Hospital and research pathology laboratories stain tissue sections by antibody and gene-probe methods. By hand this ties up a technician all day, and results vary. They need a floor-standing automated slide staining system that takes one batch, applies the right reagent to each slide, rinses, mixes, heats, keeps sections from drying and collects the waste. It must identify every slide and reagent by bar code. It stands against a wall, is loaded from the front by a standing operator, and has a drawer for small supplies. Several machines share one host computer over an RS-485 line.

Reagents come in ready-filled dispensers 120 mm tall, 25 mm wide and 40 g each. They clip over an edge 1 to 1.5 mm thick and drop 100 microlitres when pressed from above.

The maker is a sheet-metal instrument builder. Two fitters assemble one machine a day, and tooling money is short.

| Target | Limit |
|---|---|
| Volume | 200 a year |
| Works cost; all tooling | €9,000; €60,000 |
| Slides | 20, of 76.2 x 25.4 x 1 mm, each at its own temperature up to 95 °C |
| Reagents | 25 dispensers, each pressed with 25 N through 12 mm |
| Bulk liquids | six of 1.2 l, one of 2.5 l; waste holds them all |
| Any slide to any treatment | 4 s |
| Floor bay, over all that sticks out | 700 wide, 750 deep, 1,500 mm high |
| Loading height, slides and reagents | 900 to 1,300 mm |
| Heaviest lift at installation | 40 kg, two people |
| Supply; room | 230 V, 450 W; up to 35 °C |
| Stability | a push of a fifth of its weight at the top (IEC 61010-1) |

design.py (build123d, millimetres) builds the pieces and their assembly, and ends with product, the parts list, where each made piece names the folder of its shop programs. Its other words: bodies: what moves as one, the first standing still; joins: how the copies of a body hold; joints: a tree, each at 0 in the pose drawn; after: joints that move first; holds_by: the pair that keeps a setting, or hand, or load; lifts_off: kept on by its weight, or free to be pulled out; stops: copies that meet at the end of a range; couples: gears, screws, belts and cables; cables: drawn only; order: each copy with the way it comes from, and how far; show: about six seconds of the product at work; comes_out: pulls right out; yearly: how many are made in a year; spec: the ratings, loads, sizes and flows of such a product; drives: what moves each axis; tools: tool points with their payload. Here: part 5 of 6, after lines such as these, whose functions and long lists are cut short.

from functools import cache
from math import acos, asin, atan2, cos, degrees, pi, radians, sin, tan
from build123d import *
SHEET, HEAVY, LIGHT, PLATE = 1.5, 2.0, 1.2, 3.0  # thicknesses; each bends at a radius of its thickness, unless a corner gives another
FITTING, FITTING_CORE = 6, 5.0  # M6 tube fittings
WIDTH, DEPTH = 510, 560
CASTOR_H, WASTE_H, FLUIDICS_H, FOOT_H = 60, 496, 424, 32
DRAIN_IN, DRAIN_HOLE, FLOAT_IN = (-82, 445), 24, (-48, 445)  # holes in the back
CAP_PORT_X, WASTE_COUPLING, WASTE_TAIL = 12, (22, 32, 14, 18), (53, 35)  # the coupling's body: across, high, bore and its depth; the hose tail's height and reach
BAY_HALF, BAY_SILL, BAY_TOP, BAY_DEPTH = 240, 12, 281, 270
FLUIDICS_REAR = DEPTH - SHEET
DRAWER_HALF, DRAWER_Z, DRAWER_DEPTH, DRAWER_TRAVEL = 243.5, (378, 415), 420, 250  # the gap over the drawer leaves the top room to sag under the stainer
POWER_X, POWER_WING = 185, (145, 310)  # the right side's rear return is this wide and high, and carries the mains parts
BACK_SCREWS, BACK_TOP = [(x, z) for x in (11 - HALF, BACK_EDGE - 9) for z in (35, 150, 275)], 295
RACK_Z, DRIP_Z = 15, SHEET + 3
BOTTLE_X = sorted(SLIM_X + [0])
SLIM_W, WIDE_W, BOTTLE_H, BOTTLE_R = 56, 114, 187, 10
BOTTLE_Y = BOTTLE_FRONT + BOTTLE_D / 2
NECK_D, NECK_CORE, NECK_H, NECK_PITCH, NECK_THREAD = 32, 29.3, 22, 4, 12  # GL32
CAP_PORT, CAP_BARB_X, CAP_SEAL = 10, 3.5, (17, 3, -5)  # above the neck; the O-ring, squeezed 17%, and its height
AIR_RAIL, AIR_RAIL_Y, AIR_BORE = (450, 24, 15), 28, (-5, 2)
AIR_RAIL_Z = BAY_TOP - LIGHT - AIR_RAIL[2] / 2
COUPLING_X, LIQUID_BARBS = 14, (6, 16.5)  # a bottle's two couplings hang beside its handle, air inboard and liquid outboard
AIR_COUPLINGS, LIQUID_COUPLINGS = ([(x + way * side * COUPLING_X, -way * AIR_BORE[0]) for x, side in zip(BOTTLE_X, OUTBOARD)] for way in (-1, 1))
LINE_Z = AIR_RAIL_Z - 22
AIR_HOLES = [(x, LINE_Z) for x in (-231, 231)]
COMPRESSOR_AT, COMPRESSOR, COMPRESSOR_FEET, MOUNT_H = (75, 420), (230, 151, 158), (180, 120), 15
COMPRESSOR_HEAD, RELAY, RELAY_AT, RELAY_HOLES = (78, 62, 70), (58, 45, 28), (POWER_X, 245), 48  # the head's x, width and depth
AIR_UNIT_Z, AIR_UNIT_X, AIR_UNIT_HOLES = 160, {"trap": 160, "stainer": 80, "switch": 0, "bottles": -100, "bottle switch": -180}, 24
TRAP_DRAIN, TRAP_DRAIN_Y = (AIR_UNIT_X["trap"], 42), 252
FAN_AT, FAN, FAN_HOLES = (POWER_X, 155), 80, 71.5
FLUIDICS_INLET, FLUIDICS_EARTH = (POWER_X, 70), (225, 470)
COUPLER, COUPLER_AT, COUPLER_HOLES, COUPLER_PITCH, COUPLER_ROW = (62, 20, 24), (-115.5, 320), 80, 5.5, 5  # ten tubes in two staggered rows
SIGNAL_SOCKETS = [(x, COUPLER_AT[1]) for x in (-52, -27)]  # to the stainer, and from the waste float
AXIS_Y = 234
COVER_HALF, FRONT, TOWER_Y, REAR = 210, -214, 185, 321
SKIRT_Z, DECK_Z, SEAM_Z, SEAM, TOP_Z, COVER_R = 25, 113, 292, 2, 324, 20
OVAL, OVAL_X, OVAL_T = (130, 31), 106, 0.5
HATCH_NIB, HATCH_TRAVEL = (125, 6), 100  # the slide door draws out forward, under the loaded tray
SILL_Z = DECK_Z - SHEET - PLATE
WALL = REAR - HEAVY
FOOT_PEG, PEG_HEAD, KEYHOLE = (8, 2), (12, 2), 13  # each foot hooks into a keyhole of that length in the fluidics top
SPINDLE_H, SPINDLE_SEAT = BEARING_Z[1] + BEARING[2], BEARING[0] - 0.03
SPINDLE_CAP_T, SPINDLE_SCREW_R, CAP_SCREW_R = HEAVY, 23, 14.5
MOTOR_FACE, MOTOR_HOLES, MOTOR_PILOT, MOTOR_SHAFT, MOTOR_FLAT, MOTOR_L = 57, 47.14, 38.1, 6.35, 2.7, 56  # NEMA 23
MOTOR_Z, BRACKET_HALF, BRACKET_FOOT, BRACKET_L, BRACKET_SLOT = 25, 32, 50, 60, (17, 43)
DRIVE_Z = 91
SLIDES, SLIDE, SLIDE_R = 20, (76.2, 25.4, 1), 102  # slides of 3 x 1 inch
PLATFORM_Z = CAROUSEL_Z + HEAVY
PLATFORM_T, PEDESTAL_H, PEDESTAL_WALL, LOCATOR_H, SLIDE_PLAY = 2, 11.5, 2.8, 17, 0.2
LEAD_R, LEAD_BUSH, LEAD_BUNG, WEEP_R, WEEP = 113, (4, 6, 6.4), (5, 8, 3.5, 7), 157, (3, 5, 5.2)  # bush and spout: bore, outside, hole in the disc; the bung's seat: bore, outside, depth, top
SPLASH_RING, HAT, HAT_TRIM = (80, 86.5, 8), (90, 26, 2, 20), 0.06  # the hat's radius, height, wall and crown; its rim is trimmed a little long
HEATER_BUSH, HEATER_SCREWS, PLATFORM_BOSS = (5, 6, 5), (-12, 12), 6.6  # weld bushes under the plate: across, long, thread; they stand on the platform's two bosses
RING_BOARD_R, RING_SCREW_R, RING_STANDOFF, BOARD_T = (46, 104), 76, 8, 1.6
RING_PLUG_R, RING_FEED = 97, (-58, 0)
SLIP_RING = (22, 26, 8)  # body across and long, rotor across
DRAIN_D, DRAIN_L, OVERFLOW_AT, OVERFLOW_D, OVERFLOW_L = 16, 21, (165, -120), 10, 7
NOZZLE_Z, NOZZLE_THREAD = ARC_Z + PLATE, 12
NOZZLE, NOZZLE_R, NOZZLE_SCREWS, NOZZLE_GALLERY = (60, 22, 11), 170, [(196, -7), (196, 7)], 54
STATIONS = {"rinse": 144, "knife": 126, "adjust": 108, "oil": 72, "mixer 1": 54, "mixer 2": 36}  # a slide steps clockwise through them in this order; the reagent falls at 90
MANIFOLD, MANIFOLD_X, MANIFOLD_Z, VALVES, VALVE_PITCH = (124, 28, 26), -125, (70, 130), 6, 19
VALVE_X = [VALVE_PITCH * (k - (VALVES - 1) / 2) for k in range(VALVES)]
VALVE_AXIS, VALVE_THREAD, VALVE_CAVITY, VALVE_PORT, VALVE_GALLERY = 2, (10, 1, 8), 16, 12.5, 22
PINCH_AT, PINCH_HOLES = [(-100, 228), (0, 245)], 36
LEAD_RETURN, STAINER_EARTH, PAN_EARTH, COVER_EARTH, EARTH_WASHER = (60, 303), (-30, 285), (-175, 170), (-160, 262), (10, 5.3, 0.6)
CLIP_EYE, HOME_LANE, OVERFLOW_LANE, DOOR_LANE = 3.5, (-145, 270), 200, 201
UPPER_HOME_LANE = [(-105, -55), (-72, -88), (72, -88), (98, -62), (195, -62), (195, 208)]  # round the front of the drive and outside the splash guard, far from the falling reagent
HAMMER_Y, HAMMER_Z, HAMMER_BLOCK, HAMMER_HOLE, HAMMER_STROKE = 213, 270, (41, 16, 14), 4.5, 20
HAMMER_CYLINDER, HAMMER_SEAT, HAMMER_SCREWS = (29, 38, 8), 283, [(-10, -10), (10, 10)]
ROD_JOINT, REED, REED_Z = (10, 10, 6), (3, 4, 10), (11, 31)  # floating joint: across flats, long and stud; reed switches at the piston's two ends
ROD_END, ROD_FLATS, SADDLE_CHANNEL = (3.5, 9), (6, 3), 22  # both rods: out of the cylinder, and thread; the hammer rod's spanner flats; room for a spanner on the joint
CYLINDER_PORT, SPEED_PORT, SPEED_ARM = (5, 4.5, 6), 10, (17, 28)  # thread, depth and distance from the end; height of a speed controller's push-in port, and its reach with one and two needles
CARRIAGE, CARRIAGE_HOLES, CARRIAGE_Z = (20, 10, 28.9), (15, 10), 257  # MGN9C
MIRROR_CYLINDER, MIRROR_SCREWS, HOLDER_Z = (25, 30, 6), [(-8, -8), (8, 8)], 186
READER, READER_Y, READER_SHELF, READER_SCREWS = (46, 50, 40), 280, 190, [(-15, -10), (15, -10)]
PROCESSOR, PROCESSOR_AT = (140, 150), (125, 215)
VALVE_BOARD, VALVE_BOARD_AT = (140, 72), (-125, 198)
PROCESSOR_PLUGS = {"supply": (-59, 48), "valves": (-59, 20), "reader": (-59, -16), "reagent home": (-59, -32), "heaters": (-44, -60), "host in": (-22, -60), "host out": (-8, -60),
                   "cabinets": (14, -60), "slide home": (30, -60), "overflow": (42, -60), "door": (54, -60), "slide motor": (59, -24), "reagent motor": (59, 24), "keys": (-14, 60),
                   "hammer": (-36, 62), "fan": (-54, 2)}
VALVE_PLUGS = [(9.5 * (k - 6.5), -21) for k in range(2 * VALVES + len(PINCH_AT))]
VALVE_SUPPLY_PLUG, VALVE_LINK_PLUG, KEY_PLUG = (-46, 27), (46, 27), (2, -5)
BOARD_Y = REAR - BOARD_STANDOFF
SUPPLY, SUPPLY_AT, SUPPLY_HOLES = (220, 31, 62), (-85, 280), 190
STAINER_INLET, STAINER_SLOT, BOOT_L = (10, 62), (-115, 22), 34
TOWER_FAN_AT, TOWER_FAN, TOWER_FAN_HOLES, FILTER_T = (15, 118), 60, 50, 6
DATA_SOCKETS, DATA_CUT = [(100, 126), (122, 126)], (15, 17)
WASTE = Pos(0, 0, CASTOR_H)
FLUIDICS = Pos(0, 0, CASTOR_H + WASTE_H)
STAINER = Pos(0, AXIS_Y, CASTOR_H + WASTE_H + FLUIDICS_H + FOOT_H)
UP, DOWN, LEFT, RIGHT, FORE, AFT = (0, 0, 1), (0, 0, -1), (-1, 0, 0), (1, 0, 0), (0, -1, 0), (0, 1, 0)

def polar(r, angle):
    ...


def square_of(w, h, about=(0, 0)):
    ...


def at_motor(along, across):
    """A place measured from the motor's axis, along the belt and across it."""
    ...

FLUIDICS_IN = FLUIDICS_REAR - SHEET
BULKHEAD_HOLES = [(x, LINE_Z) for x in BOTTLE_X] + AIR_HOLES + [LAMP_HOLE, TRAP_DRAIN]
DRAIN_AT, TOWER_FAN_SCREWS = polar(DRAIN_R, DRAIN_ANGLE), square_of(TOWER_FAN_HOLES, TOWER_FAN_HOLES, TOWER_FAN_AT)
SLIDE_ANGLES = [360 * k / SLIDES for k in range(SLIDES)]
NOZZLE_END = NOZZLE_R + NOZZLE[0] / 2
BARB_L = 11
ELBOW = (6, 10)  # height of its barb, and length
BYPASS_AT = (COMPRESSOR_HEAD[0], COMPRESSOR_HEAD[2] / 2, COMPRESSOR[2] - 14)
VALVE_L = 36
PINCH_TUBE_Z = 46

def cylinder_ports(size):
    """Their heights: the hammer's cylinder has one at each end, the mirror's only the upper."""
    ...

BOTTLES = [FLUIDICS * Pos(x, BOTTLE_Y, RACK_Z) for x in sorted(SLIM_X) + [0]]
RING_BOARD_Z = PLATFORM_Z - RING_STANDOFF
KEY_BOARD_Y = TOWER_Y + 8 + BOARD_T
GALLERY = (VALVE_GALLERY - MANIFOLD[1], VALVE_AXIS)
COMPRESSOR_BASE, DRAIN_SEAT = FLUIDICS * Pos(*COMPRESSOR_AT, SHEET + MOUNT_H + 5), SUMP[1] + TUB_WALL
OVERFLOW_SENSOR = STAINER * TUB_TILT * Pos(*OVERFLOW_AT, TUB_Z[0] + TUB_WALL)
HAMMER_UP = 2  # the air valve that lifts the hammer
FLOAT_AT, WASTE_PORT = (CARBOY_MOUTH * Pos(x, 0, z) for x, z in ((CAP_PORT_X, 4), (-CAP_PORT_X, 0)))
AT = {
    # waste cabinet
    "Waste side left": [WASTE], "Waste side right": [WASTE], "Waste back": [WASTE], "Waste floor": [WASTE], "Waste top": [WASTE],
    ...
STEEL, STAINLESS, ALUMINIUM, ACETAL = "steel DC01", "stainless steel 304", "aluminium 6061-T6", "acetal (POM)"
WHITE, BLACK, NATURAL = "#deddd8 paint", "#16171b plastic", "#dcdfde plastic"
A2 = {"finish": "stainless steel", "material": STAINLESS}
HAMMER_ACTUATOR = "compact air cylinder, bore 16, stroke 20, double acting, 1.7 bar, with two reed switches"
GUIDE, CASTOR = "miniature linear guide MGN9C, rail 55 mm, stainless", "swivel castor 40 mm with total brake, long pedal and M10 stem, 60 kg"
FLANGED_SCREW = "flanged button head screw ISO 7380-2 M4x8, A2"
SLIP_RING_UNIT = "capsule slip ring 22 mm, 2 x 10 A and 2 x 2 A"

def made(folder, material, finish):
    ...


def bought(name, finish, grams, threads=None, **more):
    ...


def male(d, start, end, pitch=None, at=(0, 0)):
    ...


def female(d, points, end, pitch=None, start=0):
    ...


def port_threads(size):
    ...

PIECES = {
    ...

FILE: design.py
    "Belt": bought("toothed belt HTD 825-5M-9", "#a5321e rubber", 28, material="rubber"),
    "Slip ring stator": bought(SLIP_RING_UNIT, BLACK, 30),
    "Slip ring rotor": bought(SLIP_RING_UNIT, BLACK, 8),
    "Carousel post": made("carousel_post", "stainless steel 303", "stainless steel"),
    "Post screw": {"bought": "ISO4762 M4x12", **A2},
    "Carousel disc": made("carousel_disc", STAINLESS, "stainless steel"),
    "Carousel screw, thread lock": bought(FLANGED_SCREW, "stainless steel", 1.3, male(4, 0, -8), material=STAINLESS),
    "Platform": made("platform", "PBT-GF30 V0", BLACK),
    "Platform screw, thread lock": {"bought": "ISO7380 M3x12", **A2},
    "Lead seal": bought("O-ring 12 x 1.5, FKM", "black rubber", 0.14, material="rubber FKM"),
    "Lead bung": bought("wire seal for a 3 mm lead in a 5 mm bore, FKM", "black rubber", 0.1, material="rubber FKM"),
    "Splash ring": made("splash_ring", "ABS", BLACK),
    "Carousel hat": made("carousel_hat", "ABS", BLACK),
    "Heater plate": made("heater_plate", "aluminium 5052-H32", "aluminium"),
    "Heater bush": bought("tapped weld stud ISO 13918 IT M3, 5 x 6, AlMg3", "aluminium", 0.2, female(3, [(0, 0)], HEATER_BUSH[1] - HEATER_BUSH[2], start=HEATER_BUSH[1]), material="aluminium 5052-H32"),
    "Heater seal": bought("O-ring 45 x 1.5, FKM, 55 Shore A", "black rubber", 0.5, material="rubber FKM"),
    "Foil heater": bought("polyimide foil heater 24 V 8 W with NTC sensor and thermal fuse", "#c8781e plastic", 1),
    "Glass slide": {**bought("microscope slide 76.2 x 25.4 x 1", "clear", 4.8, material="glass"), "prop": True},
    "Heater board": made("heater_board", "FR4", "green"),
    "Heater board standoff": {"bought": "STANDOFF M3x8"},
    "Heater board screw": {"bought": "ISO7380 M3x6", **A2},
    "Arc post": made("arc_post", "stainless steel 303", "stainless steel"),
    "Arc post screw": {"bought": "ISO7380 M4x8", **A2},
    "Nozzle arc": made("nozzle_arc", STAINLESS, "stainless steel"),
    "Splash guard": made("splash_guard", STAINLESS, "stainless steel"),
    "Rinse block": made("rinse_block", ACETAL, NATURAL),
    "Knife block": made("knife_block", ACETAL, NATURAL),
    "Jet block": made("jet_block", ACETAL, NATURAL),
    "Mixer block": made("mixer_block", ACETAL, NATURAL),
    "Gallery plug": bought("blanking plug M6 with gasket, PVDF", NATURAL, 1, male(FITTING, 0, -5)),
    "Nozzle fitting": bought("hose barb M6 x 12 with gasket, for 4 mm tube, PVDF", NATURAL, 1, male(FITTING, 0, -NOZZLE_THREAD)),
    "Knife restrictor": bought("hose barb M6 x 12 with gasket and 0.5 mm orifice, for 4 mm tube, PVDF", NATURAL, 1, male(FITTING, 0, -NOZZLE_THREAD)),
    "Mixer restrictor": bought("hose barb M6 x 12 with gasket and 0.3 mm orifice, for 4 mm tube, PVDF", NATURAL, 1, male(FITTING, 0, -NOZZLE_THREAD)),
    "Nozzle screw": {"bought": "ISO7380 M3x14", **A2},
    "Deck": made("deck", STEEL, WHITE),
    "Cheek": made("cheek", STEEL, WHITE),
    "Cover ledge": made("cover_ledge", STEEL, WHITE),
    "Front flap": made("front_flap", STEEL, WHITE),
    "Flap end": made("flap_end", STEEL, WHITE),
    "Flap bush": bought("spacer sleeve 8 x 4.2 x 3, stainless", "stainless steel", 0.9, material=STAINLESS),
    "Flap screw, thread lock": {"bought": "ISO7380 M4x8", **A2},
    "Tower": made("tower", STEEL, WHITE),
    "Cap skirt": made("cap_skirt", STEEL, WHITE),
    "Cap top": made("cap_top", "ABS V0", "#deddd8 plastic"),
    "Lid block": made("lid_block", "ABS V0", "#deddd8 plastic"),
    "Lid insert": {"bought": "INSERT M3x4"},
    "Lid screw": {"bought": "ISO7380 M3x6", **A2},
    "Seam strip": made("seam_strip", STEEL, "black paint"),
    "Cover screw": {"bought": "ISO7380 M4x6", **A2},
    "Name panel": made("name_panel", "PET", BLACK),
    "Status panel": made("status_panel", "PET", BLACK),
    "Key board": made("key_board", "FR4", "green"),
    "Key board standoff": {"bought": "STANDOFF M3x8"},
    "Key board screw": {"bought": "ISO7380 M3x6", **A2},
    "Hood": made("hood", "PA12", WHITE),
    "Hood screw": {"bought": "TAPPING 2.9x9.5", **A2},
    "Deck ring": made("deck_ring", "ABS", BLACK),
    "Slide door": made("slide_door", STEEL, WHITE),
    "Door inlay": made("door_inlay", "ABS", BLACK),
    "Door tab": made("door_tab", "PA12", WHITE),
    "Door sill": made("door_sill", STEEL, WHITE),
    "Door ledge": made("door_ledge", STEEL, WHITE),
    "Door latch": bought("magnet latch 10 N with door switch, 24 V", BLACK, 10),
    "Latch screw": {"bought": "ISO7380 M3x5", **A2},
    "Drive plate": made("drive_plate", STAINLESS, "stainless steel"),
    "Drive standoff": {"bought": "STANDOFF M4x22"},
    "Drive plate screw": {"bought": "ISO7380 M4x8", **A2},
    "Reagent disc": made("reagent_disc", "aluminium 5052-H32", "aluminium"),
    "Disc screw, thread lock": {"bought": "ISO7380 M4x8", **A2},
    "Disc dowel": {"bought": "ISO2338 3x8", **A2},
    "Disc stud": bought("round head grooved pin ISO 8746 3 x 3, stainless", "stainless steel", 0.4),
    "Tray pin": bought("cone-head locating pin 6 x 3.5 with grooved 4 mm shank, stainless", "stainless steel", 0.8),
    "Tray magnet": {"bought": "MAGNET 6x3"},
    "Knob": made("knob", "ABS", BLACK),
    "Reagent tray": made("tray", "stainless steel 430", "stainless steel"),  # magnetic; the dispensers clip over its rim
    "Hammer bracket": made("hammer_bracket", STAINLESS, "stainless steel"),
    "Hammer bracket screw": {"bought": "ISO7380 M3x6", **A2},
    "Guide rail": bought(GUIDE, "stainless steel", 21),

    "Guide carriage": bought(GUIDE, "stainless steel", 16, female(3, square_of(*CARRIAGE_HOLES), CARRIAGE[1] - 3, start=CARRIAGE[1])),
    "Guide rail screw": {"bought": "ISO4762 M3x6", **A2},
    "Hammer saddle": made("hammer_saddle", ALUMINIUM, "aluminium"),
    "Saddle screw": {"bought": "ISO4762 M3x25", **A2},
    "Hammer cylinder": bought(HAMMER_ACTUATOR, "aluminium", 65, female(3, HAMMER_SCREWS, 6) + port_threads(HAMMER_CYLINDER)),
    "Hammer piston": bought(HAMMER_ACTUATOR, "chrome", 18, male(5, -ROD_END[0], -sum(ROD_END))),
    "Hammer speed controller": bought("elbow speed controller M5, meter-out, low-flow needle, push-in port for 4 mm tube", "grey plastic", 7, male(5, 0, -3.5)),
    "Hammer rod nut": {"bought": "ISO4035 M5", **A2},
    "Hammer reed switch": bought(HAMMER_ACTUATOR, BLACK, 0.3),
    "Rod joint": bought("floating joint M5 for a cylinder rod, 0.5 mm and 5 deg, 10 across flats, stud with thread lock", "steel", 9, female(5, [(0, 0)], -6.5) + male(5, -ROD_JOINT[1], -ROD_JOINT[1] - ROD_JOINT[2])),
    "Hammer cylinder screw": {"bought": "ISO7380 M3x8", **A2},
    "Hammer block": made("hammer_block", ALUMINIUM, "aluminium"),
    "Hammer arm": made("hammer_arm", STAINLESS, "stainless steel"),
    "Hammer screw, thread lock": {"bought": "ISO7380 M3x6", **A2},
    "Hammer tip": bought("rubber bumper 12 x 3 with M5 stud", "black rubber", 2, male(5, 0, 5)),
}


# ---------------------------------------------------------------- bodies, joins and order of assembly
def copies(name, *numbers):
    return [f"{name}-{k}" for k in numbers or range(1, len(AT[name]) + 1)]


def every(*names):
    return [copy for name in names for copy in copies(name)]


def half(k, *names):
    """The copies that belong to the lower (0) or the upper (1) drive."""
    return [copy for name in names for copy in copies(name)[k * len(AT[name]) // 2:(k + 1) * len(AT[name]) // 2]]


def spot(frame, x=0, y=0, z=0):
    return [round(v, 3) + 0.0 for v in (frame * Pos(x, y, z)).position]


def each(some, others, how):
    """Joins copies one to one, or all of them to a single other."""
    return [[a, b, how] for a, b in zip(some, others * len(some) if len(others) == 1 else others)]


def fit(some, way, travel=40):
    return [{"put": list(some), "from": list(way), "travel": travel}]


def along_axis(some, travel=20, sign=1, then=()):
    """Screws, nuts and the like go in along their own z."""
    ways = {}
    for copy in some:
        name, _, k = copy.rpartition("-")
        ways.setdefault(tuple(round(sign * v, 4) + 0.0 for v in Plane(AT[name][int(k) - 1]).z_dir), []).append(copy)
    return [step for way, alike in ways.items() for step in (by_path(alike, [travel * v for v in way], *then) if then else fit(alike, way, travel))]


def group(name, first, *steps):
    return [{"group": name, "steps": [{"put": list(first)}] + [step for some in steps for step in some]}]


def by_path(some, *moves):
    return [{"put": list(some), "path": [list(move) for move in moves]}]


TURNING = ("Hub", "Bearing outer ring", "Belt wheel", "Wheel flange", "Flange screw, thread lock", "Wheel screw", "Wheel dowel", "Home magnet")
BODIES = {
    "frame": [],  # the castors count as braked, and the cover, which lifts off after six screws, as fixed
    "slide carousel": half(0, *TURNING) + ["Slip ring rotor-1", "Grommet-4"] + every("Carousel post", "Post screw", "Carousel disc", "Carousel screw, thread lock", "Splash ring", "Carousel hat", "Platform", "Lead seal", "Lead bung", "Platform screw, thread lock",
                                                                                    "Heater plate", "Heater bush", "Heater seal", "Foil heater", "Glass slide", "Heater board", "Heater board standoff", "Heater board screw"),
    "slide motor": half(0, "Motor rotor", "Motor pulley", "Pulley set screw, thread lock"),
    "reagent carousel": half(1, *TURNING) + every("Reagent disc", "Disc screw, thread lock", "Disc dowel", "Disc stud", "Tray pin", "Tray magnet", "Knob"),
    "reagent motor": half(1, "Motor rotor", "Motor pulley", "Pulley set screw, thread lock"),
    "tray": every("Reagent tray"),
    "hammer": every("Hammer piston", "Hammer rod nut", "Rod joint", "Guide carriage", "Hammer saddle", "Saddle screw", "Hammer block", "Hammer arm", "Hammer screw, thread lock", "Hammer tip"),
    "mirror": every("Mirror piston", "Mirror rod nut", "Mirror holder", "Mirror"),
    "front flap": every("Front flap", "Flap end", "Door tab"),
    "slide door": every("Slide door", "Door inlay"),
    "drawer": every("Drawer", "Drawer front", "Drawer pull", "Runner inner", "Drawer screw, thread lock"),
    "waste door": every("Waste door", "Door pull", "Strike", "Strike screw, thread lock", "Hinge door leaf") + half(1, "Hinge clinch nut", "Hinge screw"),
}

WASTE_SIDES, FLUIDICS_SIDES, ALL_BOTTLES = every("Waste side left", "Waste side right"), every("Fluidics side left", "Fluidics side right"), every("Slim bottle", "Wide bottle")
PAN_CLIPS, DECK_CLIPS = copies("Cable clip")[:7], copies("Cable clip")[7:]
JOINS = [
    # Cabinets are spot welded at their laps and stitch welded at their corners; the cover's seams are TIG welded and ground flush
    *(j for part in every("Waste floor", "Waste top", "Waste back", "Waste rail") for j in each(WASTE_SIDES, [part], "weld")),
    *(j for part in every("Fluidics floor", "Fluidics shelf", "Fluidics top", "Bulkhead", "Fascia", "Rear rail") for j in each(FLUIDICS_SIDES, [part], "weld")),
    *each(every("Fascia end"), ["Fascia-1"], "weld"), ["Drawer front-1", "Drawer-1", "weld"], *each(every("Castor plate"), ["Waste floor-1"], "weld"),
    *each(every("Cheek", "Door sill", "Door ledge", "Tower"), ["Deck-1"], "weld"), *each(every("Cheek", "Cap skirt", "Weld stud"), ["Tower-1"], "weld"),
    *each(every("Lid block"), ["Cap top-1"], "glue"), *each(every("Lid insert"), every("Lid block"), "press"),  # solvent welded, and set with heat
    *each(every("Cover ledge"), every("Cheek"), "weld"), *each(every("Flap end"), ["Front flap-1"], "weld"), *each(every("Rack bar"), ["Bottle rack-1"], "weld"), ["Splash guard-1", "Nozzle arc-1", "weld"],
    *each(every("Seam strip"), ["Tower-1"], "glue"), *each(every("Seam strip"), ["Cap skirt-1"], "glue"),
    *each(every("Name panel", "Status panel"), ["Tower-1"], "glue"), ["Deck ring-1", "Deck-1", "glue"], ["Door inlay-1", "Slide door-1", "glue"], ["Door tab-1", "Front flap-1", "glue"],
    ["Pressure panel-1", "Fascia-1", "glue"], ["Pressure lamp-1", "Fascia-1", "glue"],
    ["Door pull-1", "Waste door-1", "snap"], ["Drawer pull-1", "Drawer front-1", "snap"], *each(every("Data socket"), ["Base pan-1"], "snap"), *each(every("Signal socket"), ["Rear rail-1"], "snap"),
    *each(PAN_CLIPS, ["Base pan-1"], "glue"), *each(DECK_CLIPS, ["Deck-1"], "glue"),
    *each(half(0, "Hinge clinch nut"), ["Waste side right-1"], "press"), *each(half(1, "Hinge clinch nut"), ["Waste door-1"], "press"), *each(every("Stack clinch nut"), ["Waste top-1"], "press"),
    *(j for k in (0, 1) for j in each(half(k, "Back clinch nut", "Liner standoff"), [FLUIDICS_SIDES[k]], "press") + each(half(k, "Motor clinch nut"), half(k, "Motor bracket"), "press")),
    *each(every("Liner clinch nut"), ["Bulkhead-1"], "press"), *each(every("Inlet boot"), every("Mains inlet"), "press"),
    *each(copies("Clinch stud")[:5], ["Fluidics floor-1"], "press"), *each(every("Anchor clinch nut", "Lock clinch nut"), ["Rear rail-1"], "press"),
    *each(["Clinch stud-6", "Clinch stud-7", "Bundle grommet-1", "Grommet-2", "Grommet-3"] + every("Foot clinch nut", "Manifold clinch nut", "Pan clinch nut M3", "Pan clinch nut M4", "Tie bar standoff", "Lock standoff", "Board standoff"), ["Base pan-1"], "press"),
    ["Grommet-1", "Waste back-1", "press"], ["Hose grommet-1", "Waste back-1", "press"], *each(copies("Grommet")[4:], ["Bulkhead-1"], "press"),
    *each(every("Tube tie", "Group tie"), ["Tie bar-1"], "tie"),
    ["Grommet-4", "Carousel disc-1", "press"], ["Slip ring rotor-1", "Grommet-4", "press"],  # all grommets hold by their lips
    *each(every("Key board standoff"), ["Tower-1"], "press"), *each(every("Drive standoff"), ["Deck-1"], "press"), *each(every("Heater board standoff"), ["Carousel disc-1"], "press"),
    ["Spill tray-1", "Waste floor-1", "rests"], ["Waste container-1", "Spill tray-1", "rests"],
    ["Waste insert-1", "Container cap-1", "press"], ["Float plug-1", "Float switch-1", "press"],  # both pull off, and the container is drawn out capped; the insert's latch is left out
    *each(every("Drip tray foot"), ["Drip tray-1"], "glue"), *each(every("Drip tray foot"), ["Fluidics floor-1"], "rests"), ["Bottle rack-1", "Drip tray-1", "rests"],
    *each(ALL_BOTTLES, ["Bottle rack-1"], "rests"), *each(every("Handle"), ALL_BOTTLES, "weld"),  # hot-plate welds
    *each(every("Cap seal"), every("Bottle cap"), "press"), *each(every("Cap seal"), ALL_BOTTLES, "press"),  # squeezed in the neck, and drawn out with the cap
    *each(every("Foot"), ["Fluidics top-1"], "rests"),
    ["Drain outlet-1", "Tub-1", "glue"], ["Drain elbow-1", "Drain outlet-1", "press"], ["Overflow sensor-1", "Tub-1", "glue"],  # the elbow is a push fit on its O-ring
    *(j for k in (0, 1) for j in each(half(k, "Bearing outer ring"), half(k, "Hub"), "press") + each(half(k, "Bearing inner ring"), half(k, "Spindle"), "glue")),  # retaining compound on a slip fit
    *each(every("Home magnet"), every("Belt wheel"), "glue"),
    *each(every("Heater bush"), [plate for plate in every("Heater plate") for _ in HEATER_SCREWS], "weld"), *each(every("Foil heater"), every("Heater plate"), "glue"), *each(every("Glass slide"), every("Heater plate"), "rests"),
    *(j for seal in ("Lead seal", "Heater seal", "Lead bung") for j in each(every(seal), every("Platform"), "press")),  # the O-rings are stretched on their seats' inner walls
    *each(every("Wheel dowel"), every("Hub"), "press"), *each(every("Disc dowel"), ["Hub-2"], "press"),
    ["Splash ring-1", "Carousel disc-1", "glue"], ["Carousel hat-1", "Carousel disc-1", "rests"], ["Mirror-1", "Mirror holder-1", "glue"],
    *each(every("Tray pin", "Disc stud"), ["Reagent disc-1"], "press"), *each(every("Tray magnet", "Knob"), ["Reagent disc-1"], "glue"),
]


def drive_steps(k):
    """Hub, motor and belt go on the plate that carries them."""
    one = lambda name: half(k, name)
    outer, inner = one("Bearing outer ring"), one("Bearing inner ring")
    posts = [] if k else fit(every("Carousel post"), UP) + along_axis(every("Post screw"))
    dowels = fit(one("Wheel dowel"), DOWN) + (fit(every("Disc dowel"), UP) if k else [])
    return (fit(one("Spindle"), UP) + along_axis(one("Spindle screw")) + fit(one("Home switch"), UP) + along_axis(one("Home switch screw"))
            + group(f"hub {k + 1}", one("Hub"), dowels, fit([outer[0], inner[0]], DOWN), fit([outer[1], inner[1]], UP), fit(one("Belt wheel"), DOWN), along_axis(one("Wheel screw")), fit(one("Home magnet"), DOWN),
                    fit(one("Wheel flange"), UP), along_axis(one("Flange screw, thread lock")), posts)
            + fit([f"@hub {k + 1}"], UP, 60) + fit(one("Spindle cap"), UP) + ([] if k else fit(every("Slip ring stator", "Slip ring rotor"), UP)) + along_axis(one("Spindle cap screw"))
            + group(f"motor {k + 1}", one("Motor stator") + one("Motor rotor"), fit(one("Motor pulley"), DOWN), along_axis(one("Pulley set screw, thread lock")), group(f"motor bracket {k + 1}", one("Motor bracket"), along_axis(one("Motor clinch nut"), 10)), fit([f"@motor bracket {k + 1}"], DOWN), along_axis(one("Motor screw")))
            + fit([f"@motor {k + 1}"], UP, 60) + [{"put": one("Belt"), "in_place": "wound"}] + along_axis(one("Bracket screw, thread lock")))  # the closed belt is laid on with the motor slid inward


def carriage_down(steps):
    return [{**step, "aside": {"Guide carriage-1": [0, 0, -HAMMER_STROKE]}} for step in steps]


def bottle_steps(k):
    long = BOTTLE_H + NECK_H
    screwed_on = [{**by_path([f"@cap {k}"], (0, 0, NECK_THREAD + 1), (0, 0, long))[0], "lead": NECK_PITCH, "at": spot(BOTTLES[k - 1])}]
    cap = group(f"cap {k}", copies("Bottle cap", k), fit(copies("Cap seal", k), DOWN, long))
    return group(f"bottle {k}", [ALL_BOTTLES[k - 1]], fit(copies("Handle", k), FORE, 60), cap, screwed_on) + by_path([f"@bottle {k}"], (0, 0, PLATE + 0.5), (0, -280, 0))


def nozzle_steps(copy, station, *plugs):
    """A block slides in through the splash guard from the inside."""
    way = (*(-round(v, 4) for v in polar(1, STATIONS[station])), 0)
    return group(station, [copy], along_axis(copies("Gallery plug", *plugs))) + fit([f"@{station}"], way) if plugs else fit([copy], way)


def heater_steps(k):
    return group(f"heater {k}", copies("Heater plate", k), fit(copies("Heater bush", 2 * k - 1, 2 * k), DOWN, 10), fit(copies("Foil heater", k), DOWN, 10))


def past_wing(some, first, aside=150):
    """Out of the fluidics cabinet's right rear corner: a first move, then to the left and out at the back."""
    return by_path(some, first, (-aside, 0, 0), (0, 300, 0))


NOZZLE_BLOCKS = [("Rinse block-1", "rinse", 1, 2), ("Knife block-1", "knife", 3, 4), ("Jet block-1", "adjust"), ("Jet block-2", "oil"), ("Mixer block-1", "mixer 1", 5), ("Mixer block-2", "mixer 2", 6)]
BULKHEAD_GROMMETS = list(zip(copies("Grommet")[4:], BULKHEAD_HOLES))
FRONT_SLIDES = [copy for copy, angle in zip(every("Glass slide"), SLIDE_ANGLES) if abs(angle - 270) < 20]

# Clinch nuts, studs and standoffs are pressed into each panel before it is welded
WASTE_STEPS = (
    [{"put": ["Waste floor-1"]}] + fit(every("Castor plate"), UP) + fit(WASTE_SIDES[:1], LEFT)
    + group("waste side", WASTE_SIDES[1:], along_axis(half(0, "Hinge clinch nut"), 10)) + fit(["@waste side"], RIGHT) + fit(["Waste back-1"], UP, WASTE_H + 10)
    + group("waste top", ["Waste top-1"], along_axis(every("Stack clinch nut"), 70)) + fit(["@waste top"], UP, 120) + fit(["Waste rail-1"], FORE)
    + fit(every("Castor fork", "Castor wheel"), DOWN) + [step for k, inward in enumerate((80, -80)) for step in along_axis(half(k, "Castor nut"), 30, then=[(inward, 0, 0), (0, -DEPTH, 0)])] + along_axis(["Grommet-1", "Hose grommet-1"])
    + fit(["Door catch-1"], FORE) + by_path(every("Catch screw"), (0, 15, 0), (0, 0, -60), (0, -80, 0))
    + by_path(["Spill tray-1"], (0, 0, 25), (0, -520, 0))
    + group("container", ["Waste container-1"], group("container cap", ["Container cap-1"], fit(["Float switch-1"], DOWN), fit(["Float switch nut-1"], UP)), fit(["@container cap"], UP, 80)) + by_path(["@container"], (0, 0, 1), (0, -400, 0))
    + by_path(["Waste insert-1", "Float plug-1"], (0, 0, WASTE_COUPLING[3] + 1), (0, -200, 0))
    + group("waste door", ["Waste door-1"], along_axis(half(1, "Hinge clinch nut"), 10), fit(["Door pull-1"], FORE), fit(["Strike-1"], AFT), along_axis(every("Strike screw, thread lock")),
            fit(every("Hinge frame leaf", "Hinge door leaf"), RIGHT), along_axis(half(1, "Hinge screw")))
    + fit(["@waste door"], FORE, 60) + along_axis(half(0, "Hinge screw")))

FLUIDICS_STEPS = (
    group("fluidics cabinet", ["Fluidics floor-1"], fit(copies("Clinch stud")[:5], DOWN, 15),
          *(group(f"fluidics side {k + 1}", [FLUIDICS_SIDES[k]], along_axis(half(k, "Back clinch nut"), 10), along_axis(half(k, "Liner standoff"), sign=-1)) + fit([f"@fluidics side {k + 1}"], way) for k, way in enumerate((LEFT, RIGHT))),
          group("bulkhead", ["Bulkhead-1"], along_axis(every("Liner clinch nut"))), fit(["@bulkhead"], UP, FLUIDICS_H), fit(["Fluidics shelf-1"], UP, 80), fit(["Fluidics top-1"], UP),
          group("rear rail", ["Rear rail-1"], along_axis(every("Anchor clinch nut", "Lock clinch nut"), 10)), fit(["@rear rail"], AFT),
          group("fascia", ["Fascia-1"], fit(["Fascia end-1"], LEFT), fit(["Fascia end-2"], RIGHT)), fit(["@fascia"], FORE), fit(["Pressure panel-1"], FORE), fit(["Pressure lamp-1"], AFT, 10))
    + fit(["@fluidics cabinet"], UP) + by_path(copies("Stack screw", 1, 3), (0, 0, 40), (0, -120, 0)) + by_path(["Stack screw-2"], (0, 0, 40), (0, 120, 0)) + past_wing(["Stack screw-4", "Earth washer-1"], (0, 0, 40)) + past_wing(["Earth nut-1"], (0, 0, 40))
    + group("drawer", ["Drawer-1"], fit(["Drawer front-1"], FORE), fit(["Drawer pull-1"], FORE), fit(every("Runner outer", "Runner inner"), DOWN), along_axis(every("Drawer screw, thread lock"))) + fit(["@drawer"], FORE, DRAWER_DEPTH + 10) + by_path(copies("Runner screw, thread lock", 1, 3), (0, 0, -130), (0, -100, 0)) + by_path(copies("Runner screw, thread lock", 2), (0, 0, -130), (0, 280, 0)) + past_wing(copies("Runner screw, thread lock", 4), (0, 0, -130))
    + fit([g for g, (x, z) in BULKHEAD_GROMMETS if x < 100 and z < BACK_TOP], AFT, 300) + past_wing([g for g, (x, _) in BULKHEAD_GROMMETS if x >= 100], (0, 20, 0)) + by_path([g for g, (_, z) in BULKHEAD_GROMMETS if z > BACK_TOP], (0, 20, 0), (0, 0, -70), (0, 280, 0))
    + past_wing(every("Water trap", "Regulator"), (0, 10, 0)) + fit(every("Bottle regulator", "Pressure switch", "Bottle pressure switch"), AFT, 300) + along_axis(every("Air unit screw"))
    + along_axis(["Mains inlet-1"], 40) + past_wing(half(0, "Inlet screw"), (0, -40, 0)) + past_wing(["Inlet boot-1", "Fan-1", "Compressor relay-1"], (0, -40, 0)) + along_axis(every("Fan screw", "Relay screw"))
    + by_path(every("Tube coupler socket", "Tube coupler plug"), (0, -30, 0), (0, 0, -60), (0, 70, 0)) + along_axis(every("Coupler screw")) + along_axis(every("Signal socket"), 40)
    + fit(every("Compressor mount"), UP, 15) + group("compressor", ["Compressor-1"], along_axis(["Bypass valve-1"])) + past_wing(["@compressor"], (0, 0, 5)) + past_wing(every("Compressor screw"), (0, 0, 200))
    + fit(["Back panel-1"], AFT, 20) + along_axis(every("Back screw"))
    + group("drip tray", ["Drip tray-1"], fit(every("Drip tray foot"), DOWN), group("rack", ["Bottle rack-1"], fit(every("Rack bar"), UP)), fit(["@rack"], UP)) + by_path(["@drip tray"], (0, 0, 15), (0, -300, 0))
    + group("liner", ["Air rail-1"], along_axis(every("Rail fitting", "Air coupling", "Liquid coupling")), fit(["Bay liner-1"], UP), along_axis(every("Rail screw"))) + fit(["@liner"], FORE, 300) + along_axis(every("Liner screw"), 12, then=[(0, 0, -40), (0, -300, 0)]) + along_axis(every("Liner side screw"), then=[(0, -60, 0)])
    + [step for k in range(1, len(BOTTLES) + 1) for step in bottle_steps(k)])

SLIDE_CAROUSEL = group(
    "slide carousel", ["Carousel disc-1"], fit(every("Heater board standoff"), UP, 15), fit(["Grommet-4", "Splash ring-1"], UP), fit(every("Lead seal"), UP, 10), fit(every("Platform"), UP), fit(every("Lead bung", "Heater seal"), UP, 20),
    *(heater_steps(k) + fit([f"@heater {k}"], UP, 20) for k in range(1, SLIDES + 1)), along_axis(every("Platform screw, thread lock")), fit(["Heater board-1"], DOWN), along_axis(every("Heater board screw")))

COVER = group(
    "cover", ["Deck-1"], fit(every("Drive standoff"), UP), fit(every("Door sill", "Door ledge"), DOWN),
    *(group(f"cheek {k + 1}", half(k, "Cheek"), fit(half(k, "Cover ledge"), ways[1])) + fit([f"@cheek {k + 1}"], ways[0]) for k, ways in enumerate(((LEFT, RIGHT), (RIGHT, LEFT)))),
    group("tower", ["Tower-1"], fit(every("Key board standoff"), FORE), fit(["Weld stud-1"], AFT)), fit(["@tower"], UP),
    fit(["Cap skirt-1"], UP), fit(every("Seam strip"), AFT, 140), fit(["Key board-1"], AFT), along_axis(every("Key board screw")),
    fit(DECK_CLIPS, DOWN, 120), fit(["Earth washer-4"], AFT, 150), fit(["Earth nut-4"], AFT, 150),
    fit(every("Name panel", "Status panel"), FORE), fit(["Deck ring-1"], UP),
    group("hammer unit", ["Hammer bracket-1"], fit(every("Guide rail", "Guide carriage"), DOWN, 70), fit(["Guide rail screw-1"], AFT), carriage_down(fit(["Guide rail screw-2"], AFT)),
          fit(every("Hammer cylinder", "Hammer piston", "Hammer reed switch"), UP), carriage_down(by_path(every("Hammer cylinder screw"), (0, 0, -22), (0, 45, 0))),
          along_axis(every("Hammer speed controller")), fit(["Hammer rod nut-1"], DOWN, 70), group("saddle", ["Hammer saddle-1"], fit(["Rod joint-1"], UP)), fit(["@saddle"], DOWN, 70), along_axis(every("Saddle screw"), 30)),
    fit(["@hammer unit"], AFT, 150), along_axis(every("Hammer bracket screw")),
    group("hammer fork", ["Hammer block-1"], fit(["Hammer arm-1"], LEFT), fit(["Hammer arm-2"], RIGHT), along_axis(half(0, "Hammer screw, thread lock")), fit(["Hammer tip-1"], DOWN)), fit(["@hammer fork"], FORE, 60), along_axis(half(1, "Hammer screw, thread lock")),
    fit(["Hood-1"], FORE, 60), along_axis(every("Hood screw")), fit(every("Door latch"), DOWN), along_axis(every("Latch screw")),
    group("reagent drive", ["Drive plate-1"], drive_steps(1)), fit(["@reagent drive"], DOWN, 180), along_axis(every("Drive plate screw")),
    group("reagent disc", ["Reagent disc-1"], fit(every("Tray pin", "Disc stud", "Tray magnet"), UP)), fit(["@reagent disc"], UP), along_axis(every("Disc screw, thread lock")), fit(["Knob-1"], UP))

STAINER_STEPS = group(
    "stainer", ["Base pan-1"], along_axis(every("Foot clinch nut", "Manifold clinch nut", "Pan clinch nut M3", "Pan clinch nut M4")), fit(copies("Clinch stud", 6, 7), DOWN), fit(every("Board standoff"), AFT), fit(every("Tie bar standoff", "Lock standoff"), FORE, 15), fit(every("Foot"), DOWN),
    fit(PAN_CLIPS + copies("Earth washer", 2, 3), UP), along_axis(["Earth nut-2", "Earth nut-3", "Grommet-2", "Grommet-3", "Bundle grommet-1", "Mains inlet-2"] + every("Data socket"), 40), along_axis(half(1, "Inlet screw")), fit(["Inlet boot-2"], FORE),
    fit(["Tower fan-1"], FORE), fit(["Fan filter-1"], AFT), along_axis(every("Tower fan screw")), fit(every("Tub post"), UP), along_axis(every("Tub post screw")),
    drive_steps(0), fit(every("Pinch valve"), UP), along_axis(every("Pinch valve screw")),
    group("tub", ["Tub-1"], fit(every("Drain outlet", "Overflow sensor"), UP)), fit(["@tub"], UP, 90), along_axis(every("Tub seal")), along_axis(every("Tub screw")), fit(["Drain elbow-1"], DOWN),
    *(group(f"manifold {k + 1}", half(k, "Manifold"), along_axis(half(k, "Manifold plug") + fittings)) + fit([f"@manifold {k + 1}"], FORE, 20) + along_axis(half(k, "Manifold spring washer")) + along_axis(half(k, "Manifold screw"), 40)
      for k, fittings in enumerate((copies("Manifold fitting")[:VALVES] + every("Manifold elbow", "Solenoid valve"), copies("Manifold fitting")[VALVES:] + every("Air valve", "Hammer lift valve")))),
    fit(every("Processor board", "Valve board", "Power module"), FORE, 20), along_axis(every("Board screw", "Power module screw")),
    group("reader", ["Reader bracket-1"], fit(["Bar code reader-1"], DOWN), along_axis(every("Reader screw")), fit(every("Mirror cylinder", "Mirror piston"), UP), along_axis(every("Mirror cylinder screw")), fit(["Mirror rod nut-1"], DOWN),
          group("mirror", ["Mirror holder-1"], along_axis(["Mirror-1"], sign=-1)), fit(["@mirror"], DOWN)), fit(["@reader"], FORE), along_axis(every("Reader bracket screw")), along_axis(["Mirror speed controller-1"], 10),
    SLIDE_CAROUSEL, fit(["@slide carousel"], UP, 60), along_axis(every("Carousel screw, thread lock")), fit(["Carousel hat-1"], UP),
    fit([s for s in every("Glass slide") if s not in FRONT_SLIDES], UP),  # in use each place is turned to the front
    fit(every("Arc post"), UP, 80), along_axis(half(0, "Arc post screw")),
    group("nozzle arc", ["Nozzle arc-1"], fit(["Splash guard-1"], FORE), *(nozzle_steps(*block) for block in NOZZLE_BLOCKS), along_axis(every("Nozzle screw", "Nozzle fitting", "Knife restrictor", "Mixer restrictor"))),
    fit(["@nozzle arc"], UP, 80), along_axis(half(1, "Arc post screw"), 60),
    COVER, by_path(["@cover"], (0, 0, 8), (0, -30, 0), (0, 0, 320)), along_axis(every("Cover screw")),
    group("lid", ["Cap top-1"], *(group(f"lid block {k}", copies("Lid block", k), along_axis(copies("Lid insert", k), 10)) + fit([f"@lid block {k}"], DOWN) for k in range(1, 5))), fit(["@lid"], UP), along_axis(every("Lid screw")),
    by_path(FRONT_SLIDES, (0, 0, 5), (0, -200, 0)), group("slide door", ["Slide door-1"], fit(["Door inlay-1"], UP)), fit(["@slide door"], FORE, HATCH_TRAVEL + 10),
    group("front flap", ["Front flap-1"], fit(["Flap end-1"], LEFT), fit(["Flap end-2"], RIGHT), fit(["Door tab-1"], UP)), fit(["@front flap"], FORE, 60), along_axis(every("Flap bush")), along_axis(every("Flap screw, thread lock")))

STACK_STEPS = by_path(["@stainer"], (KEYHOLE, 0, 0), (0, 0, 60)) + fit(["Lock plate-1"], AFT, 20) + along_axis(every("Lock screw"))
BUNDLE_STEPS = fit(every("Tie bar"), AFT, 20) + along_axis(every("Tie bar screw")) + [{"put": every("Tube tie", "Group tie"), "in_place": "tied"}]
TRAY_STEPS = by_path(["Reagent tray-1"], (0, 0, 5), (0, -70, 0), (0, 0, 60))  # with its dispensers on, it is lifted off its pins and drawn out from under the hammer

# ---------------------------------------------------------------- cables and tubes
BEND = 3.5  # radius of every bend, in diameters
TWIN_D, STUD_TIP = 1.3, 8.6
LEAD, EARTH, CLEAR_TUBE, AIR_TUBE = "dark grey rubber", "#9ab82a plastic", "#e8e6dc plastic", "#e2c220 plastic"
BOARD_FACE, SUPPLY_FACE, INLET_BACK, BUNDLE_Y, LANE_Z = BOARD_Y - BOARD_T, WALL - SUPPLY[1], 30, DEPTH + 38, 91
BARB_Z, PINCH_Z, PORT_Y = NOZZLE_Z + NOZZLE[2] / 2, HEAVY + PINCH_TUBE_Z, WALL - MANIFOLD[1] + VALVE_PORT
PORT_X = [MANIFOLD_X + x for x in VALVE_X]
ADJUST_X, OIL_X, AIR_X, SIGNAL_X = -68, -62, -56, -50  # where the other lines pass the stainer's slot
AIR_Y, FLOAT_Y, DRAIN_X = BAY_DEPTH + SHEET + 20, DEPTH + 22, -18
LINE_X = PORT_X + [ADJUST_X, OIL_X, AIR_X]  # by their ports in the coupler: five bottles, purge air, two more bottles and working air
SOCKET_BACK, PURGE, WORKING_AIR, HAT_LEAD_Z = DEPTH - 26, 5, 8, PLATFORM_Z + HAT[1] - HAT[2] - 3.3


def inside(frame, *corners):
    return [(frame * Pos(*corner)).position for corner in corners]


def run(d, finish, corners, body="frame"):
    """A cable or tube that runs straight from corner to corner, and round each in an arc."""
    ways = [(b - a).normalized() for a, b in zip(corners, corners[1:])]
    points = [(corners[0], ways[0])]
    for corner, before, after in zip(corners[1:], ways, ways[1:]):
        bend = acos(min(1, before.dot(after))) / 2
        reach = BEND * d * tan(bend)
        crown = [(corner + (after - before).normalized() * BEND * d * (1 / cos(bend) - 1), (before + after).normalized())] if bend > 0.4 else []
        points += [(corner - before * reach, before), *crown, (corner + after * reach, after)]
    points.append((corners[-1], ways[-1]))
    return {"d": d, "finish": finish, "through": [[body, [round(v, 2) for v in at], [round(v, 3) for v in way]] for at, way in points]}


def twin(lead):
    """The red and the black wire of a two-wire lead, side by side along its path."""
    def beside(at, way, side):
        at, way, aside = Vector(at), Vector(way), Vector(side, -side, side) * TWIN_D * 0.42
        return [round(v, 2) for v in at + aside - way * aside.dot(way)]

    return [{"d": TWIN_D, "finish": colour, "through": [[body, beside(at, way, side), way] for body, at, way in lead["through"]]} for side, colour in ((1, "red plastic"), (-1, "black plastic"))]


def in_stainer(d, finish, *corners, body="frame"):
    return run(d, finish, inside(STAINER, *corners), body)


def in_fluidics(d, finish, *corners):
    return run(d, finish, inside(FLUIDICS, *corners))


def to_plug(centre, plug, lane, aside=0):
    x, z = centre[0] + plug[0] + aside, centre[1] + plug[1]
    return [(x, lane, z), (x, BOARD_FACE, z)]


def to_processor(name, lane, aside=0):
    return to_plug(PROCESSOR_AT, PROCESSOR_PLUGS[name], lane, aside)


def to_nozzle(name, straight):
    return [(*polar(NOZZLE_END + BARB_L + out, STATIONS[name]), BARB_Z) for out in (straight, 0)]


def coupler_port(n, y):
    return COUPLER_AT[0] + COUPLER_PITCH * (n - 4.5), y, COUPLER_AT[1] + COUPLER_ROW * (-1) ** n


def to_coupler(n):
    return [coupler_port(n, FLUIDICS_REAR - COUPLER[2] - out) for out in (35, 0)]


def bundled(finish, n, above):
    """From the coupler's plug, up through the stainer's slot."""
    y = BUNDLE_Y + 6 * (n % 2)
    return run(4, finish, inside(FLUIDICS, coupler_port(n, FLUIDICS_REAR + COUPLER[2]), coupler_port(n, y)) + inside(STAINER, (LINE_X[n], y - AXIS_Y, STAINER_SLOT[1]), *above))


def coupling_barb(at, down, out=0):
    return at[0], AIR_RAIL_Y + at[1] + 12 + out, AIR_RAIL_Z - AIR_RAIL[2] / 2 - down


def to_cap(k, at, down):
    x = BOTTLE_X[k] + (CAP_BARB_X if at[0] > BOTTLE_X[k] else -CAP_BARB_X)
    return in_fluidics(4, CLEAR_TUBE, coupling_barb(at, down), coupling_barb(at, down, 25), *[(x, BOTTLE_Y - y, RACK_Z + BOTTLE_H + NECK_H + CAP_PORT) for y in (30, 15)])


def from_bottle(k, n):
    """A fixed line from the bottle's coupling, along the bulkhead and back at the left, away from the compressor."""
    x, lane = BOTTLE_X[k], BAY_DEPTH + 22 + 6 * k
    aside = [(coupler_port(n, 0)[0], lane, LINE_Z)] if k > 1 else []
    return in_fluidics(4, CLEAR_TUBE, *[coupling_barb(LIQUID_COUPLINGS[k], LIQUID_BARBS[0], out) for out in (0, 40)], (x, BAY_DEPTH - 40, LINE_Z), (x, lane, LINE_Z), *aside, *to_coupler(n))


def to_port(k):
    return [(PORT_X[k], PORT_Y, STAINER_SLOT[1]), (PORT_X[k], PORT_Y, MANIFOLD_Z[0] - MANIFOLD[2] / 2 - BARB_L)]


def from_air_valve(k, x):
    """Down from the valve's port, and in a lane of its own between the two rows of valves."""
    y = 258 + 6 * k
    return [(PORT_X[k], PORT_Y, MANIFOLD_Z[1] - MANIFOLD[2] / 2 - BARB_L), (PORT_X[k], PORT_Y, LANE_Z), (PORT_X[k] + PORT_Y - y, y, LANE_Z), (x, y, LANE_Z)]


def to_cylinder(k, x, z, needles, loop=None):
    """To a speed controller's port. loop: the low outer corner of a service loop, for what goes with the cover."""
    lane, y, mouth = from_air_valve(k, x), HAMMER_Y + HAMMER_CYLINDER[0] / 2 + SPEED_PORT, -SPEED_ARM[needles - 1]
    rise = [(x, lane[-1][1], loop[2]), loop, (*loop[:2], z), (mouth - 40, y, z)] if loop else [(x, lane[-1][1], z - 40), (x, y, z)]
    return in_stainer(4, AIR_TUBE, *lane, *rise, (mouth, y, z))


def gallery(row, out):
    return [(MANIFOLD_X + MANIFOLD[0] / 2 + BARB_L + x, WALL + GALLERY[0], MANIFOLD_Z[row] + VALVE_AXIS) for x in (0, out)]


def air_port(name, side, out=0):
    return AIR_UNIT_X[name] + side * (30 + out), AIR_Y, AIR_UNIT_Z


def from_rail(side):
    x, z, y = side * AIR_HOLES[1][0], AIR_HOLES[1][1], AIR_RAIL_Y + AIR_BORE[0] + ELBOW[1]
    return [(x, y, AIR_RAIL_Z + AIR_BORE[1]), (x, y + 30, AIR_RAIL_Z + AIR_BORE[1]), (x, BAY_DEPTH - 40, z), (x, AIR_Y, z)]


def to_socket(k, dx=0, dz=0, straight=20):
    x, z = SIGNAL_SOCKETS[k]
    return [(x + dx, SOCKET_BACK - out, z + dz) for out in (straight, 0)]


def reed_lead(k):
    end, x, z, (up, plug) = HAMMER_CYLINDER[0] / 2 + REED[0], 80 + 6 * k, HAMMER_SEAT + REED_Z[k], to_processor("hammer", 245, 6 * k - 3)
    return in_stainer(3, LEAD, (end, HAMMER_Y, z), (x, HAMMER_Y, z), (x, HAMMER_Y, 195), (up[0], up[1], 195), up, plug)


def from_motor(drive_z):
    (x, y), z = at_motor(0, 0), drive_z + MOTOR_Z + MOTOR_L - 9
    return [(x + u, y + v, z) for u, v in (polar(MOTOR_FACE / 2 - 0.3, 30), polar(MOTOR_FACE / 2 + 19, 30))]


def valve_lead(row, k):
    tip, z, lane = WALL - MANIFOLD[1] - VALVE_L, MANIFOLD_Z[row] + VALVE_AXIS, (236, 243)[row]
    return in_stainer(3, LEAD, (PORT_X[k], tip, z), (PORT_X[k], lane, z), *to_plug(VALVE_BOARD_AT, VALVE_PLUGS[2 * k + row], lane))


def heater_lead(angle):
    low = RING_BOARD_Z - BOARD_T - 2.4
    return in_stainer(3, "#c8781e plastic", *[(*polar(r, angle), z) for r, z in ((RING_PLUG_R, low), (LEAD_R, low), (LEAD_R, PLATFORM_Z + PEDESTAL_H - 1.5))], body="slide carousel")


(ADJUST_AT, OIL_AT), (INLET_X, INLET_Z), DRAIN_Z = PINCH_AT, STAINER_INLET, DRAIN_SEAT - DRAIN_L - 8
OUTLET = (COMPRESSOR_AT[0] + BYPASS_AT[0], COMPRESSOR_AT[1] - 50, SHEET + MOUNT_H + 5 + BYPASS_AT[2])
RINSE_OUT = (MANIFOLD_X - MANIFOLD[0] / 2 - ELBOW[0], WALL + GALLERY[0] - ELBOW[1], MANIFOLD_Z[0] + VALVE_AXIS)
RELAY_BACK, POWER_BACK, LATCH_Z, UNDER_DECK = FLUIDICS_IN - RELAY[2], FLUIDICS_REAR - INLET_BACK, SILL_Z - 6.5, DECK_Z - SHEET - CLIP_EYE

TUBES = [
    # Compressor, trap, 1.7 bar regulator and pressure switch feed the air manifold; a second regulator and switch put 0.2 bar on the bottles
    # The ends of tubes are pushed on barbs or into the units' own push-in ports; the air units' ports are drawn as plain stubs
    in_fluidics(6, AIR_TUBE, OUTLET, (OUTLET[0], 342, OUTLET[2]), (214, 342, AIR_UNIT_Z), air_port("trap", 1, 24), air_port("trap", 1)),
    in_fluidics(4, CLEAR_TUBE, (TRAP_DRAIN[0], AIR_Y, AIR_UNIT_Z - 90), (TRAP_DRAIN[0], AIR_Y, TRAP_DRAIN[1]), (TRAP_DRAIN[0], TRAP_DRAIN_Y, TRAP_DRAIN[1]), (TRAP_DRAIN[0], TRAP_DRAIN_Y, DRIP_Z + LIGHT + 4)),
    *(in_fluidics(d, AIR_TUBE, air_port(a, -1), air_port(b, 1)) for d, a, b in ((6, "trap", "stainer"), (6, "stainer", "switch"), (4, "bottles", "bottle switch"))),
    in_fluidics(4, AIR_TUBE, air_port("switch", -1), air_port("switch", -1, 16), (-46, 400, 215), *to_coupler(WORKING_AIR)),
    bundled(AIR_TUBE, WORKING_AIR, [(AIR_X, 286, STAINER_SLOT[1]), (-28, 302, 62), *gallery(1, 24)[::-1]]),
    in_fluidics(4, AIR_TUBE, (AIR_UNIT_X["stainer"], AIR_Y + 30, AIR_UNIT_Z), (AIR_UNIT_X["stainer"], 345, AIR_UNIT_Z), (30, 345, 120), (-54, 345, 120), air_port("bottles", 1, 16), air_port("bottles", 1)),
    in_fluidics(4, AIR_TUBE, *from_rail(-1), (AIR_HOLES[0][0], AIR_Y, AIR_UNIT_Z), air_port("bottle switch", -1)),
    # A bottle comes out with its cap and two short tubes, once its two couplings are pulled
    *(to_cap(k, at, down) for places, down in ((AIR_COUPLINGS, 8), (LIQUID_COUPLINGS, LIQUID_BARBS[1])) for k, at in enumerate(places)),
    *(from_bottle(k, k + (k >= PURGE)) for k in range(len(BOTTLE_X))),
    # Five bottles share the rinse jets; purge air enters at the gallery's blind end, and sweeps it past all five valves to the outlet
    *(bundled(CLEAR_TUBE, k, to_port(k)) for k in range(PURGE)),
    in_fluidics(4, AIR_TUBE, *from_rail(1), (200, 345, 340), (coupler_port(PURGE, 0)[0], 345, 340), *to_coupler(PURGE)), bundled(AIR_TUBE, PURGE, to_port(PURGE)),
    in_stainer(4, CLEAR_TUBE, RINSE_OUT, (RINSE_OUT[0], 280, RINSE_OUT[2]), (RINSE_OUT[0], 222, BARB_Z), *to_nozzle("rinse", 28)),
    # The other two bottles reach their fine jets by soft FKM tubes through the pinch valves
    bundled(CLEAR_TUBE, 6, [(ADJUST_X, 280, STAINER_SLOT[1]), (ADJUST_X, ADJUST_AT[1], PINCH_Z), (-135, ADJUST_AT[1], PINCH_Z), (-135, ADJUST_AT[1] - 6, BARB_Z), *to_nozzle("adjust", 22)]),
    bundled(CLEAR_TUBE, 7, [(OIL_X, 275, STAINER_SLOT[1]), (-30, OIL_AT[1], PINCH_Z), (25, OIL_AT[1], PINCH_Z), *to_nozzle("oil", 32)]),
    # Air valves: knife (6 l/min), mirror, hammer up, hammer down and the two mixers (2 l/min each)
    in_stainer(4, AIR_TUBE, *from_air_valve(0, 0)[:2], (-163, 258, LANE_Z), *to_nozzle("knife", 66)),

    # The hammer's controllers are set to about 0.3 mm, for 20 mm in a third of a second; the mirror's to 10 mm in a fifth, both ways
    to_cylinder(1, -56, READER_SHELF + HEAVY + cylinder_ports(MIRROR_CYLINDER)[0], 2),
    *(to_cylinder(k, x, HAMMER_SEAT + z, 1, loop) for k, x, z, loop in zip((HAMMER_UP, 3), (-48, -40), cylinder_ports(HAMMER_CYLINDER), ((-140, 205, 240), (-170, 228, 252)))),
    in_stainer(4, AIR_TUBE, *from_air_valve(4, 45), (85, 282, BARB_Z), (187, 282, BARB_Z), (187, 205, BARB_Z), *to_nozzle("mixer 1", 30)),
    in_stainer(4, AIR_TUBE, *from_air_valve(5, 45), (85, 288, BARB_Z), (194, 288, BARB_Z), *to_nozzle("mixer 2", 28)),
    # Drain hose, with a fall all the way from the tub to the coupling on the waste container's cap
    run(16, CLEAR_TUBE, inside(STAINER, (DRAIN_AT[0], DRAIN_AT[1] + 30, DRAIN_Z), (DRAIN_AT[0], 180, DRAIN_Z - 1), (DRAIN_X, 280, DRAIN_Z - 7), (DRAIN_X, DEPTH + 62 - AXIS_Y, DRAIN_Z - 12))
        + inside(WASTE, *[(DRAIN_IN[0], y, DRAIN_IN[1]) for y in (DEPTH + 62, DEPTH - 30)]) + inside(WASTE_PORT, *[(0, WASTE_TAIL[1] + y, WASTE_TAIL[0]) for y in (20, 0)])),
]

WIRES = [
    # Mains and earth; the compressor's cord has its own earth core. Each earth wire has a ring lug under its nut, and is drawn ending on the stud
    *(in_stainer(2.5, colour, (INLET_X + 6 * k - 3, REAR - INLET_BACK, INLET_Z), (INLET_X + 6 * k - 3, 272, INLET_Z), (36 + 6 * k, 272, 110), (36 + 6 * k, 272, 222), (5 + 6 * k, 272, 262), (5 + 6 * k, SUPPLY_FACE, 262))
      for k, colour in enumerate(("brown plastic", "blue plastic", EARTH))),
    in_stainer(2.5, EARTH, (INLET_X - 9, REAR - INLET_BACK, INLET_Z), (INLET_X - 9, 276, INLET_Z), (-6, STAINER_EARTH[1], STUD_TIP), (STAINER_EARTH[0] + 2.5, STAINER_EARTH[1], STUD_TIP)),
    in_stainer(2.5, EARTH, (PAN_EARTH[0] - 2.5, PAN_EARTH[1], STUD_TIP), (-201, PAN_EARTH[1], STUD_TIP), (-201, PAN_EARTH[1], 55), (-201, 285, 55), (-201, 285, 215), (-201, 210, 215), (-201, 210, COVER_EARTH[1]),
               *[(x, TOWER_Y + SHEET + STUD_TIP - 1.5, COVER_EARTH[1]) for x in (-188, COVER_EARTH[0] - 2.5)]),
    # The fluidics module's mains parts are all on its fixed wall, and the compressor's cord is long enough to lift it out
    in_fluidics(6, LEAD, *[(POWER_X + x, y, z) for x, y, z in ((7, POWER_BACK, FLUIDICS_INLET[1]), (7, 503, FLUIDICS_INLET[1]), (52, 503, FLUIDICS_INLET[1] + 25), (52, 503, RELAY_AT[1] - 35), (15, 503, RELAY_AT[1] - 10), (15, RELAY_BACK, RELAY_AT[1] - 10))]),
    in_fluidics(6, LEAD, (POWER_X - 15, RELAY_BACK, RELAY_AT[1] - 10), (POWER_X - 15, 503, RELAY_AT[1] - 10), (-80, 503, RELAY_AT[1] - 10), (-80, 503, 81.5), (45, 503, 81.5), (45, COMPRESSOR_AT[1] + 50, 81.5)),
    in_fluidics(4, LEAD, (POWER_X - 1, POWER_BACK, FLUIDICS_INLET[1]), (POWER_X - 1, 508, FLUIDICS_INLET[1]), (POWER_X - 30, 508, FAN_AT[1] - 32), (POWER_X - 30, FLUIDICS_IN - 25, FAN_AT[1] - 32)),
    in_fluidics(2.5, EARTH, (POWER_X - 8, POWER_BACK, FLUIDICS_INLET[1]), (POWER_X - 8, 510, FLUIDICS_INLET[1]), (200, 500, 35), (200, FLUIDICS_EARTH[1], STUD_TIP), (FLUIDICS_EARTH[0] - 2.5, FLUIDICS_EARTH[1], STUD_TIP)),
    # 24 V
    in_stainer(5, "red plastic", (15, SUPPLY_FACE, 295), (15, 268, 295), *to_processor("supply", 268)),
    in_stainer(4, "red plastic", (-171, SUPPLY_FACE, 262), (-171, 272, 262), *to_plug(VALVE_BOARD_AT, VALVE_SUPPLY_PLUG, 272)),
    # Heaters, on both sides of the slip ring
    in_stainer(5, LEAD, (0, 0, HEAVY + SPINDLE_H + SPINDLE_CAP_T - SLIP_RING[1]), (0, 0, -19), (*LEAD_RETURN, -19), (*LEAD_RETURN, 85), (81, 290, 120), *to_processor("heaters", 290)),
    in_stainer(5, LEAD, (0, 0, HEAVY + SPINDLE_H + SPINDLE_CAP_T + 13), (0, 0, HAT_LEAD_Z), (*RING_FEED, HAT_LEAD_Z), (*RING_FEED, RING_BOARD_Z), body="slide carousel"),
    *(heater_lead(angle) for angle in SLIDE_ANGLES),
    # Motors and valves. With the lid off, the cover's leads, earth wire and two tubes are undone from above before it is lifted
    in_stainer(4, LEAD, *from_motor(HEAVY), *to_processor("slide motor", 285)),
    in_stainer(4, LEAD, *from_motor(DRIVE_Z), (178, 261, 305), (184, 222, 305), *to_processor("reagent motor", 222)),
    *(wire for row in (0, 1) for k in range(VALVES) for wire in twin(valve_lead(row, k))),
    *twin(in_stainer(3, LEAD, (ADJUST_AT[0] + 8.5, ADJUST_AT[1] + 8.5, 25), (-82, 246, 25), (-60, 250, 60), (-62, 250, 110), *to_plug(VALVE_BOARD_AT, VALVE_PLUGS[-2], 250))),
    *twin(in_stainer(3, LEAD, (OIL_AT[0] - 8.5, OIL_AT[1] - 8.5, 25), (-20, 225, 25), (-50, 240, 70), (-50, 243, 120), *to_plug(VALVE_BOARD_AT, VALVE_PLUGS[-1], 243))),
    # Tower fan, boards, reader and host
    *twin(in_stainer(3, LEAD, (40, 298, TOWER_FAN_AT[1] + TOWER_FAN / 2), (40, 298, 205), *to_processor("fan", 298))),
    in_stainer(3, LEAD, *to_plug(VALVE_BOARD_AT, VALVE_LINK_PLUG, 294)[::-1], *to_processor("valves", 294)),
    in_stainer(3, LEAD, *[(OVAL_X + KEY_PLUG[0], y, SEAM_Z + KEY_PLUG[1]) for y in (KEY_BOARD_Y, 215)], (OVAL_X + KEY_PLUG[0], 215, 190), (111, 250, 190), *to_processor("keys", 250)),
    in_stainer(3, LEAD, (READER[0] / 2, READER_Y, 178), (45, READER_Y, 178), *to_processor("reader", 285)),
    *(in_stainer(3, LEAD, (x, REAR - 26, z), (x, 283, z), *to_processor(name, 283)) for (x, z), name in zip(DATA_SOCKETS, ("host in", "host out"))),
    # Sensors and the pressure lamp
    in_stainer(3, LEAD, (-93, 0, HEAVY + 1.6), (-108, 0, HEAVY + 1.6), *[(*p, HEAVY + CLIP_EYE) for p in ((HOME_LANE[0], 0), HOME_LANE, (70, HOME_LANE[1]), (105, 308), (155, 308))], *to_processor("slide home", 296)),
    in_stainer(3, LEAD, (-93, 0, DRIVE_Z + 1.6), (UPPER_HOME_LANE[0][0], 0, DRIVE_Z + 1.6), (UPPER_HOME_LANE[0][0], -22, UNDER_DECK), *[(*p, UNDER_DECK) for p in UPPER_HOME_LANE],
               (*UPPER_HOME_LANE[-1], 230), (150, 232, 230), (66, 232, 230), *to_processor("reagent home", 232)),
    in_stainer(3, LEAD, spot(STAINER.inverse() * OVERFLOW_SENSOR, z=-OVERFLOW_L), *[(*p, HEAVY + CLIP_EYE) for p in (OVERFLOW_AT, (OVERFLOW_LANE, -135), (OVERFLOW_LANE, 308), (167, 308))], *to_processor("overflow", 296)),
    *(wire for k in range(len(REED_Z)) for wire in twin(reed_lead(k))),
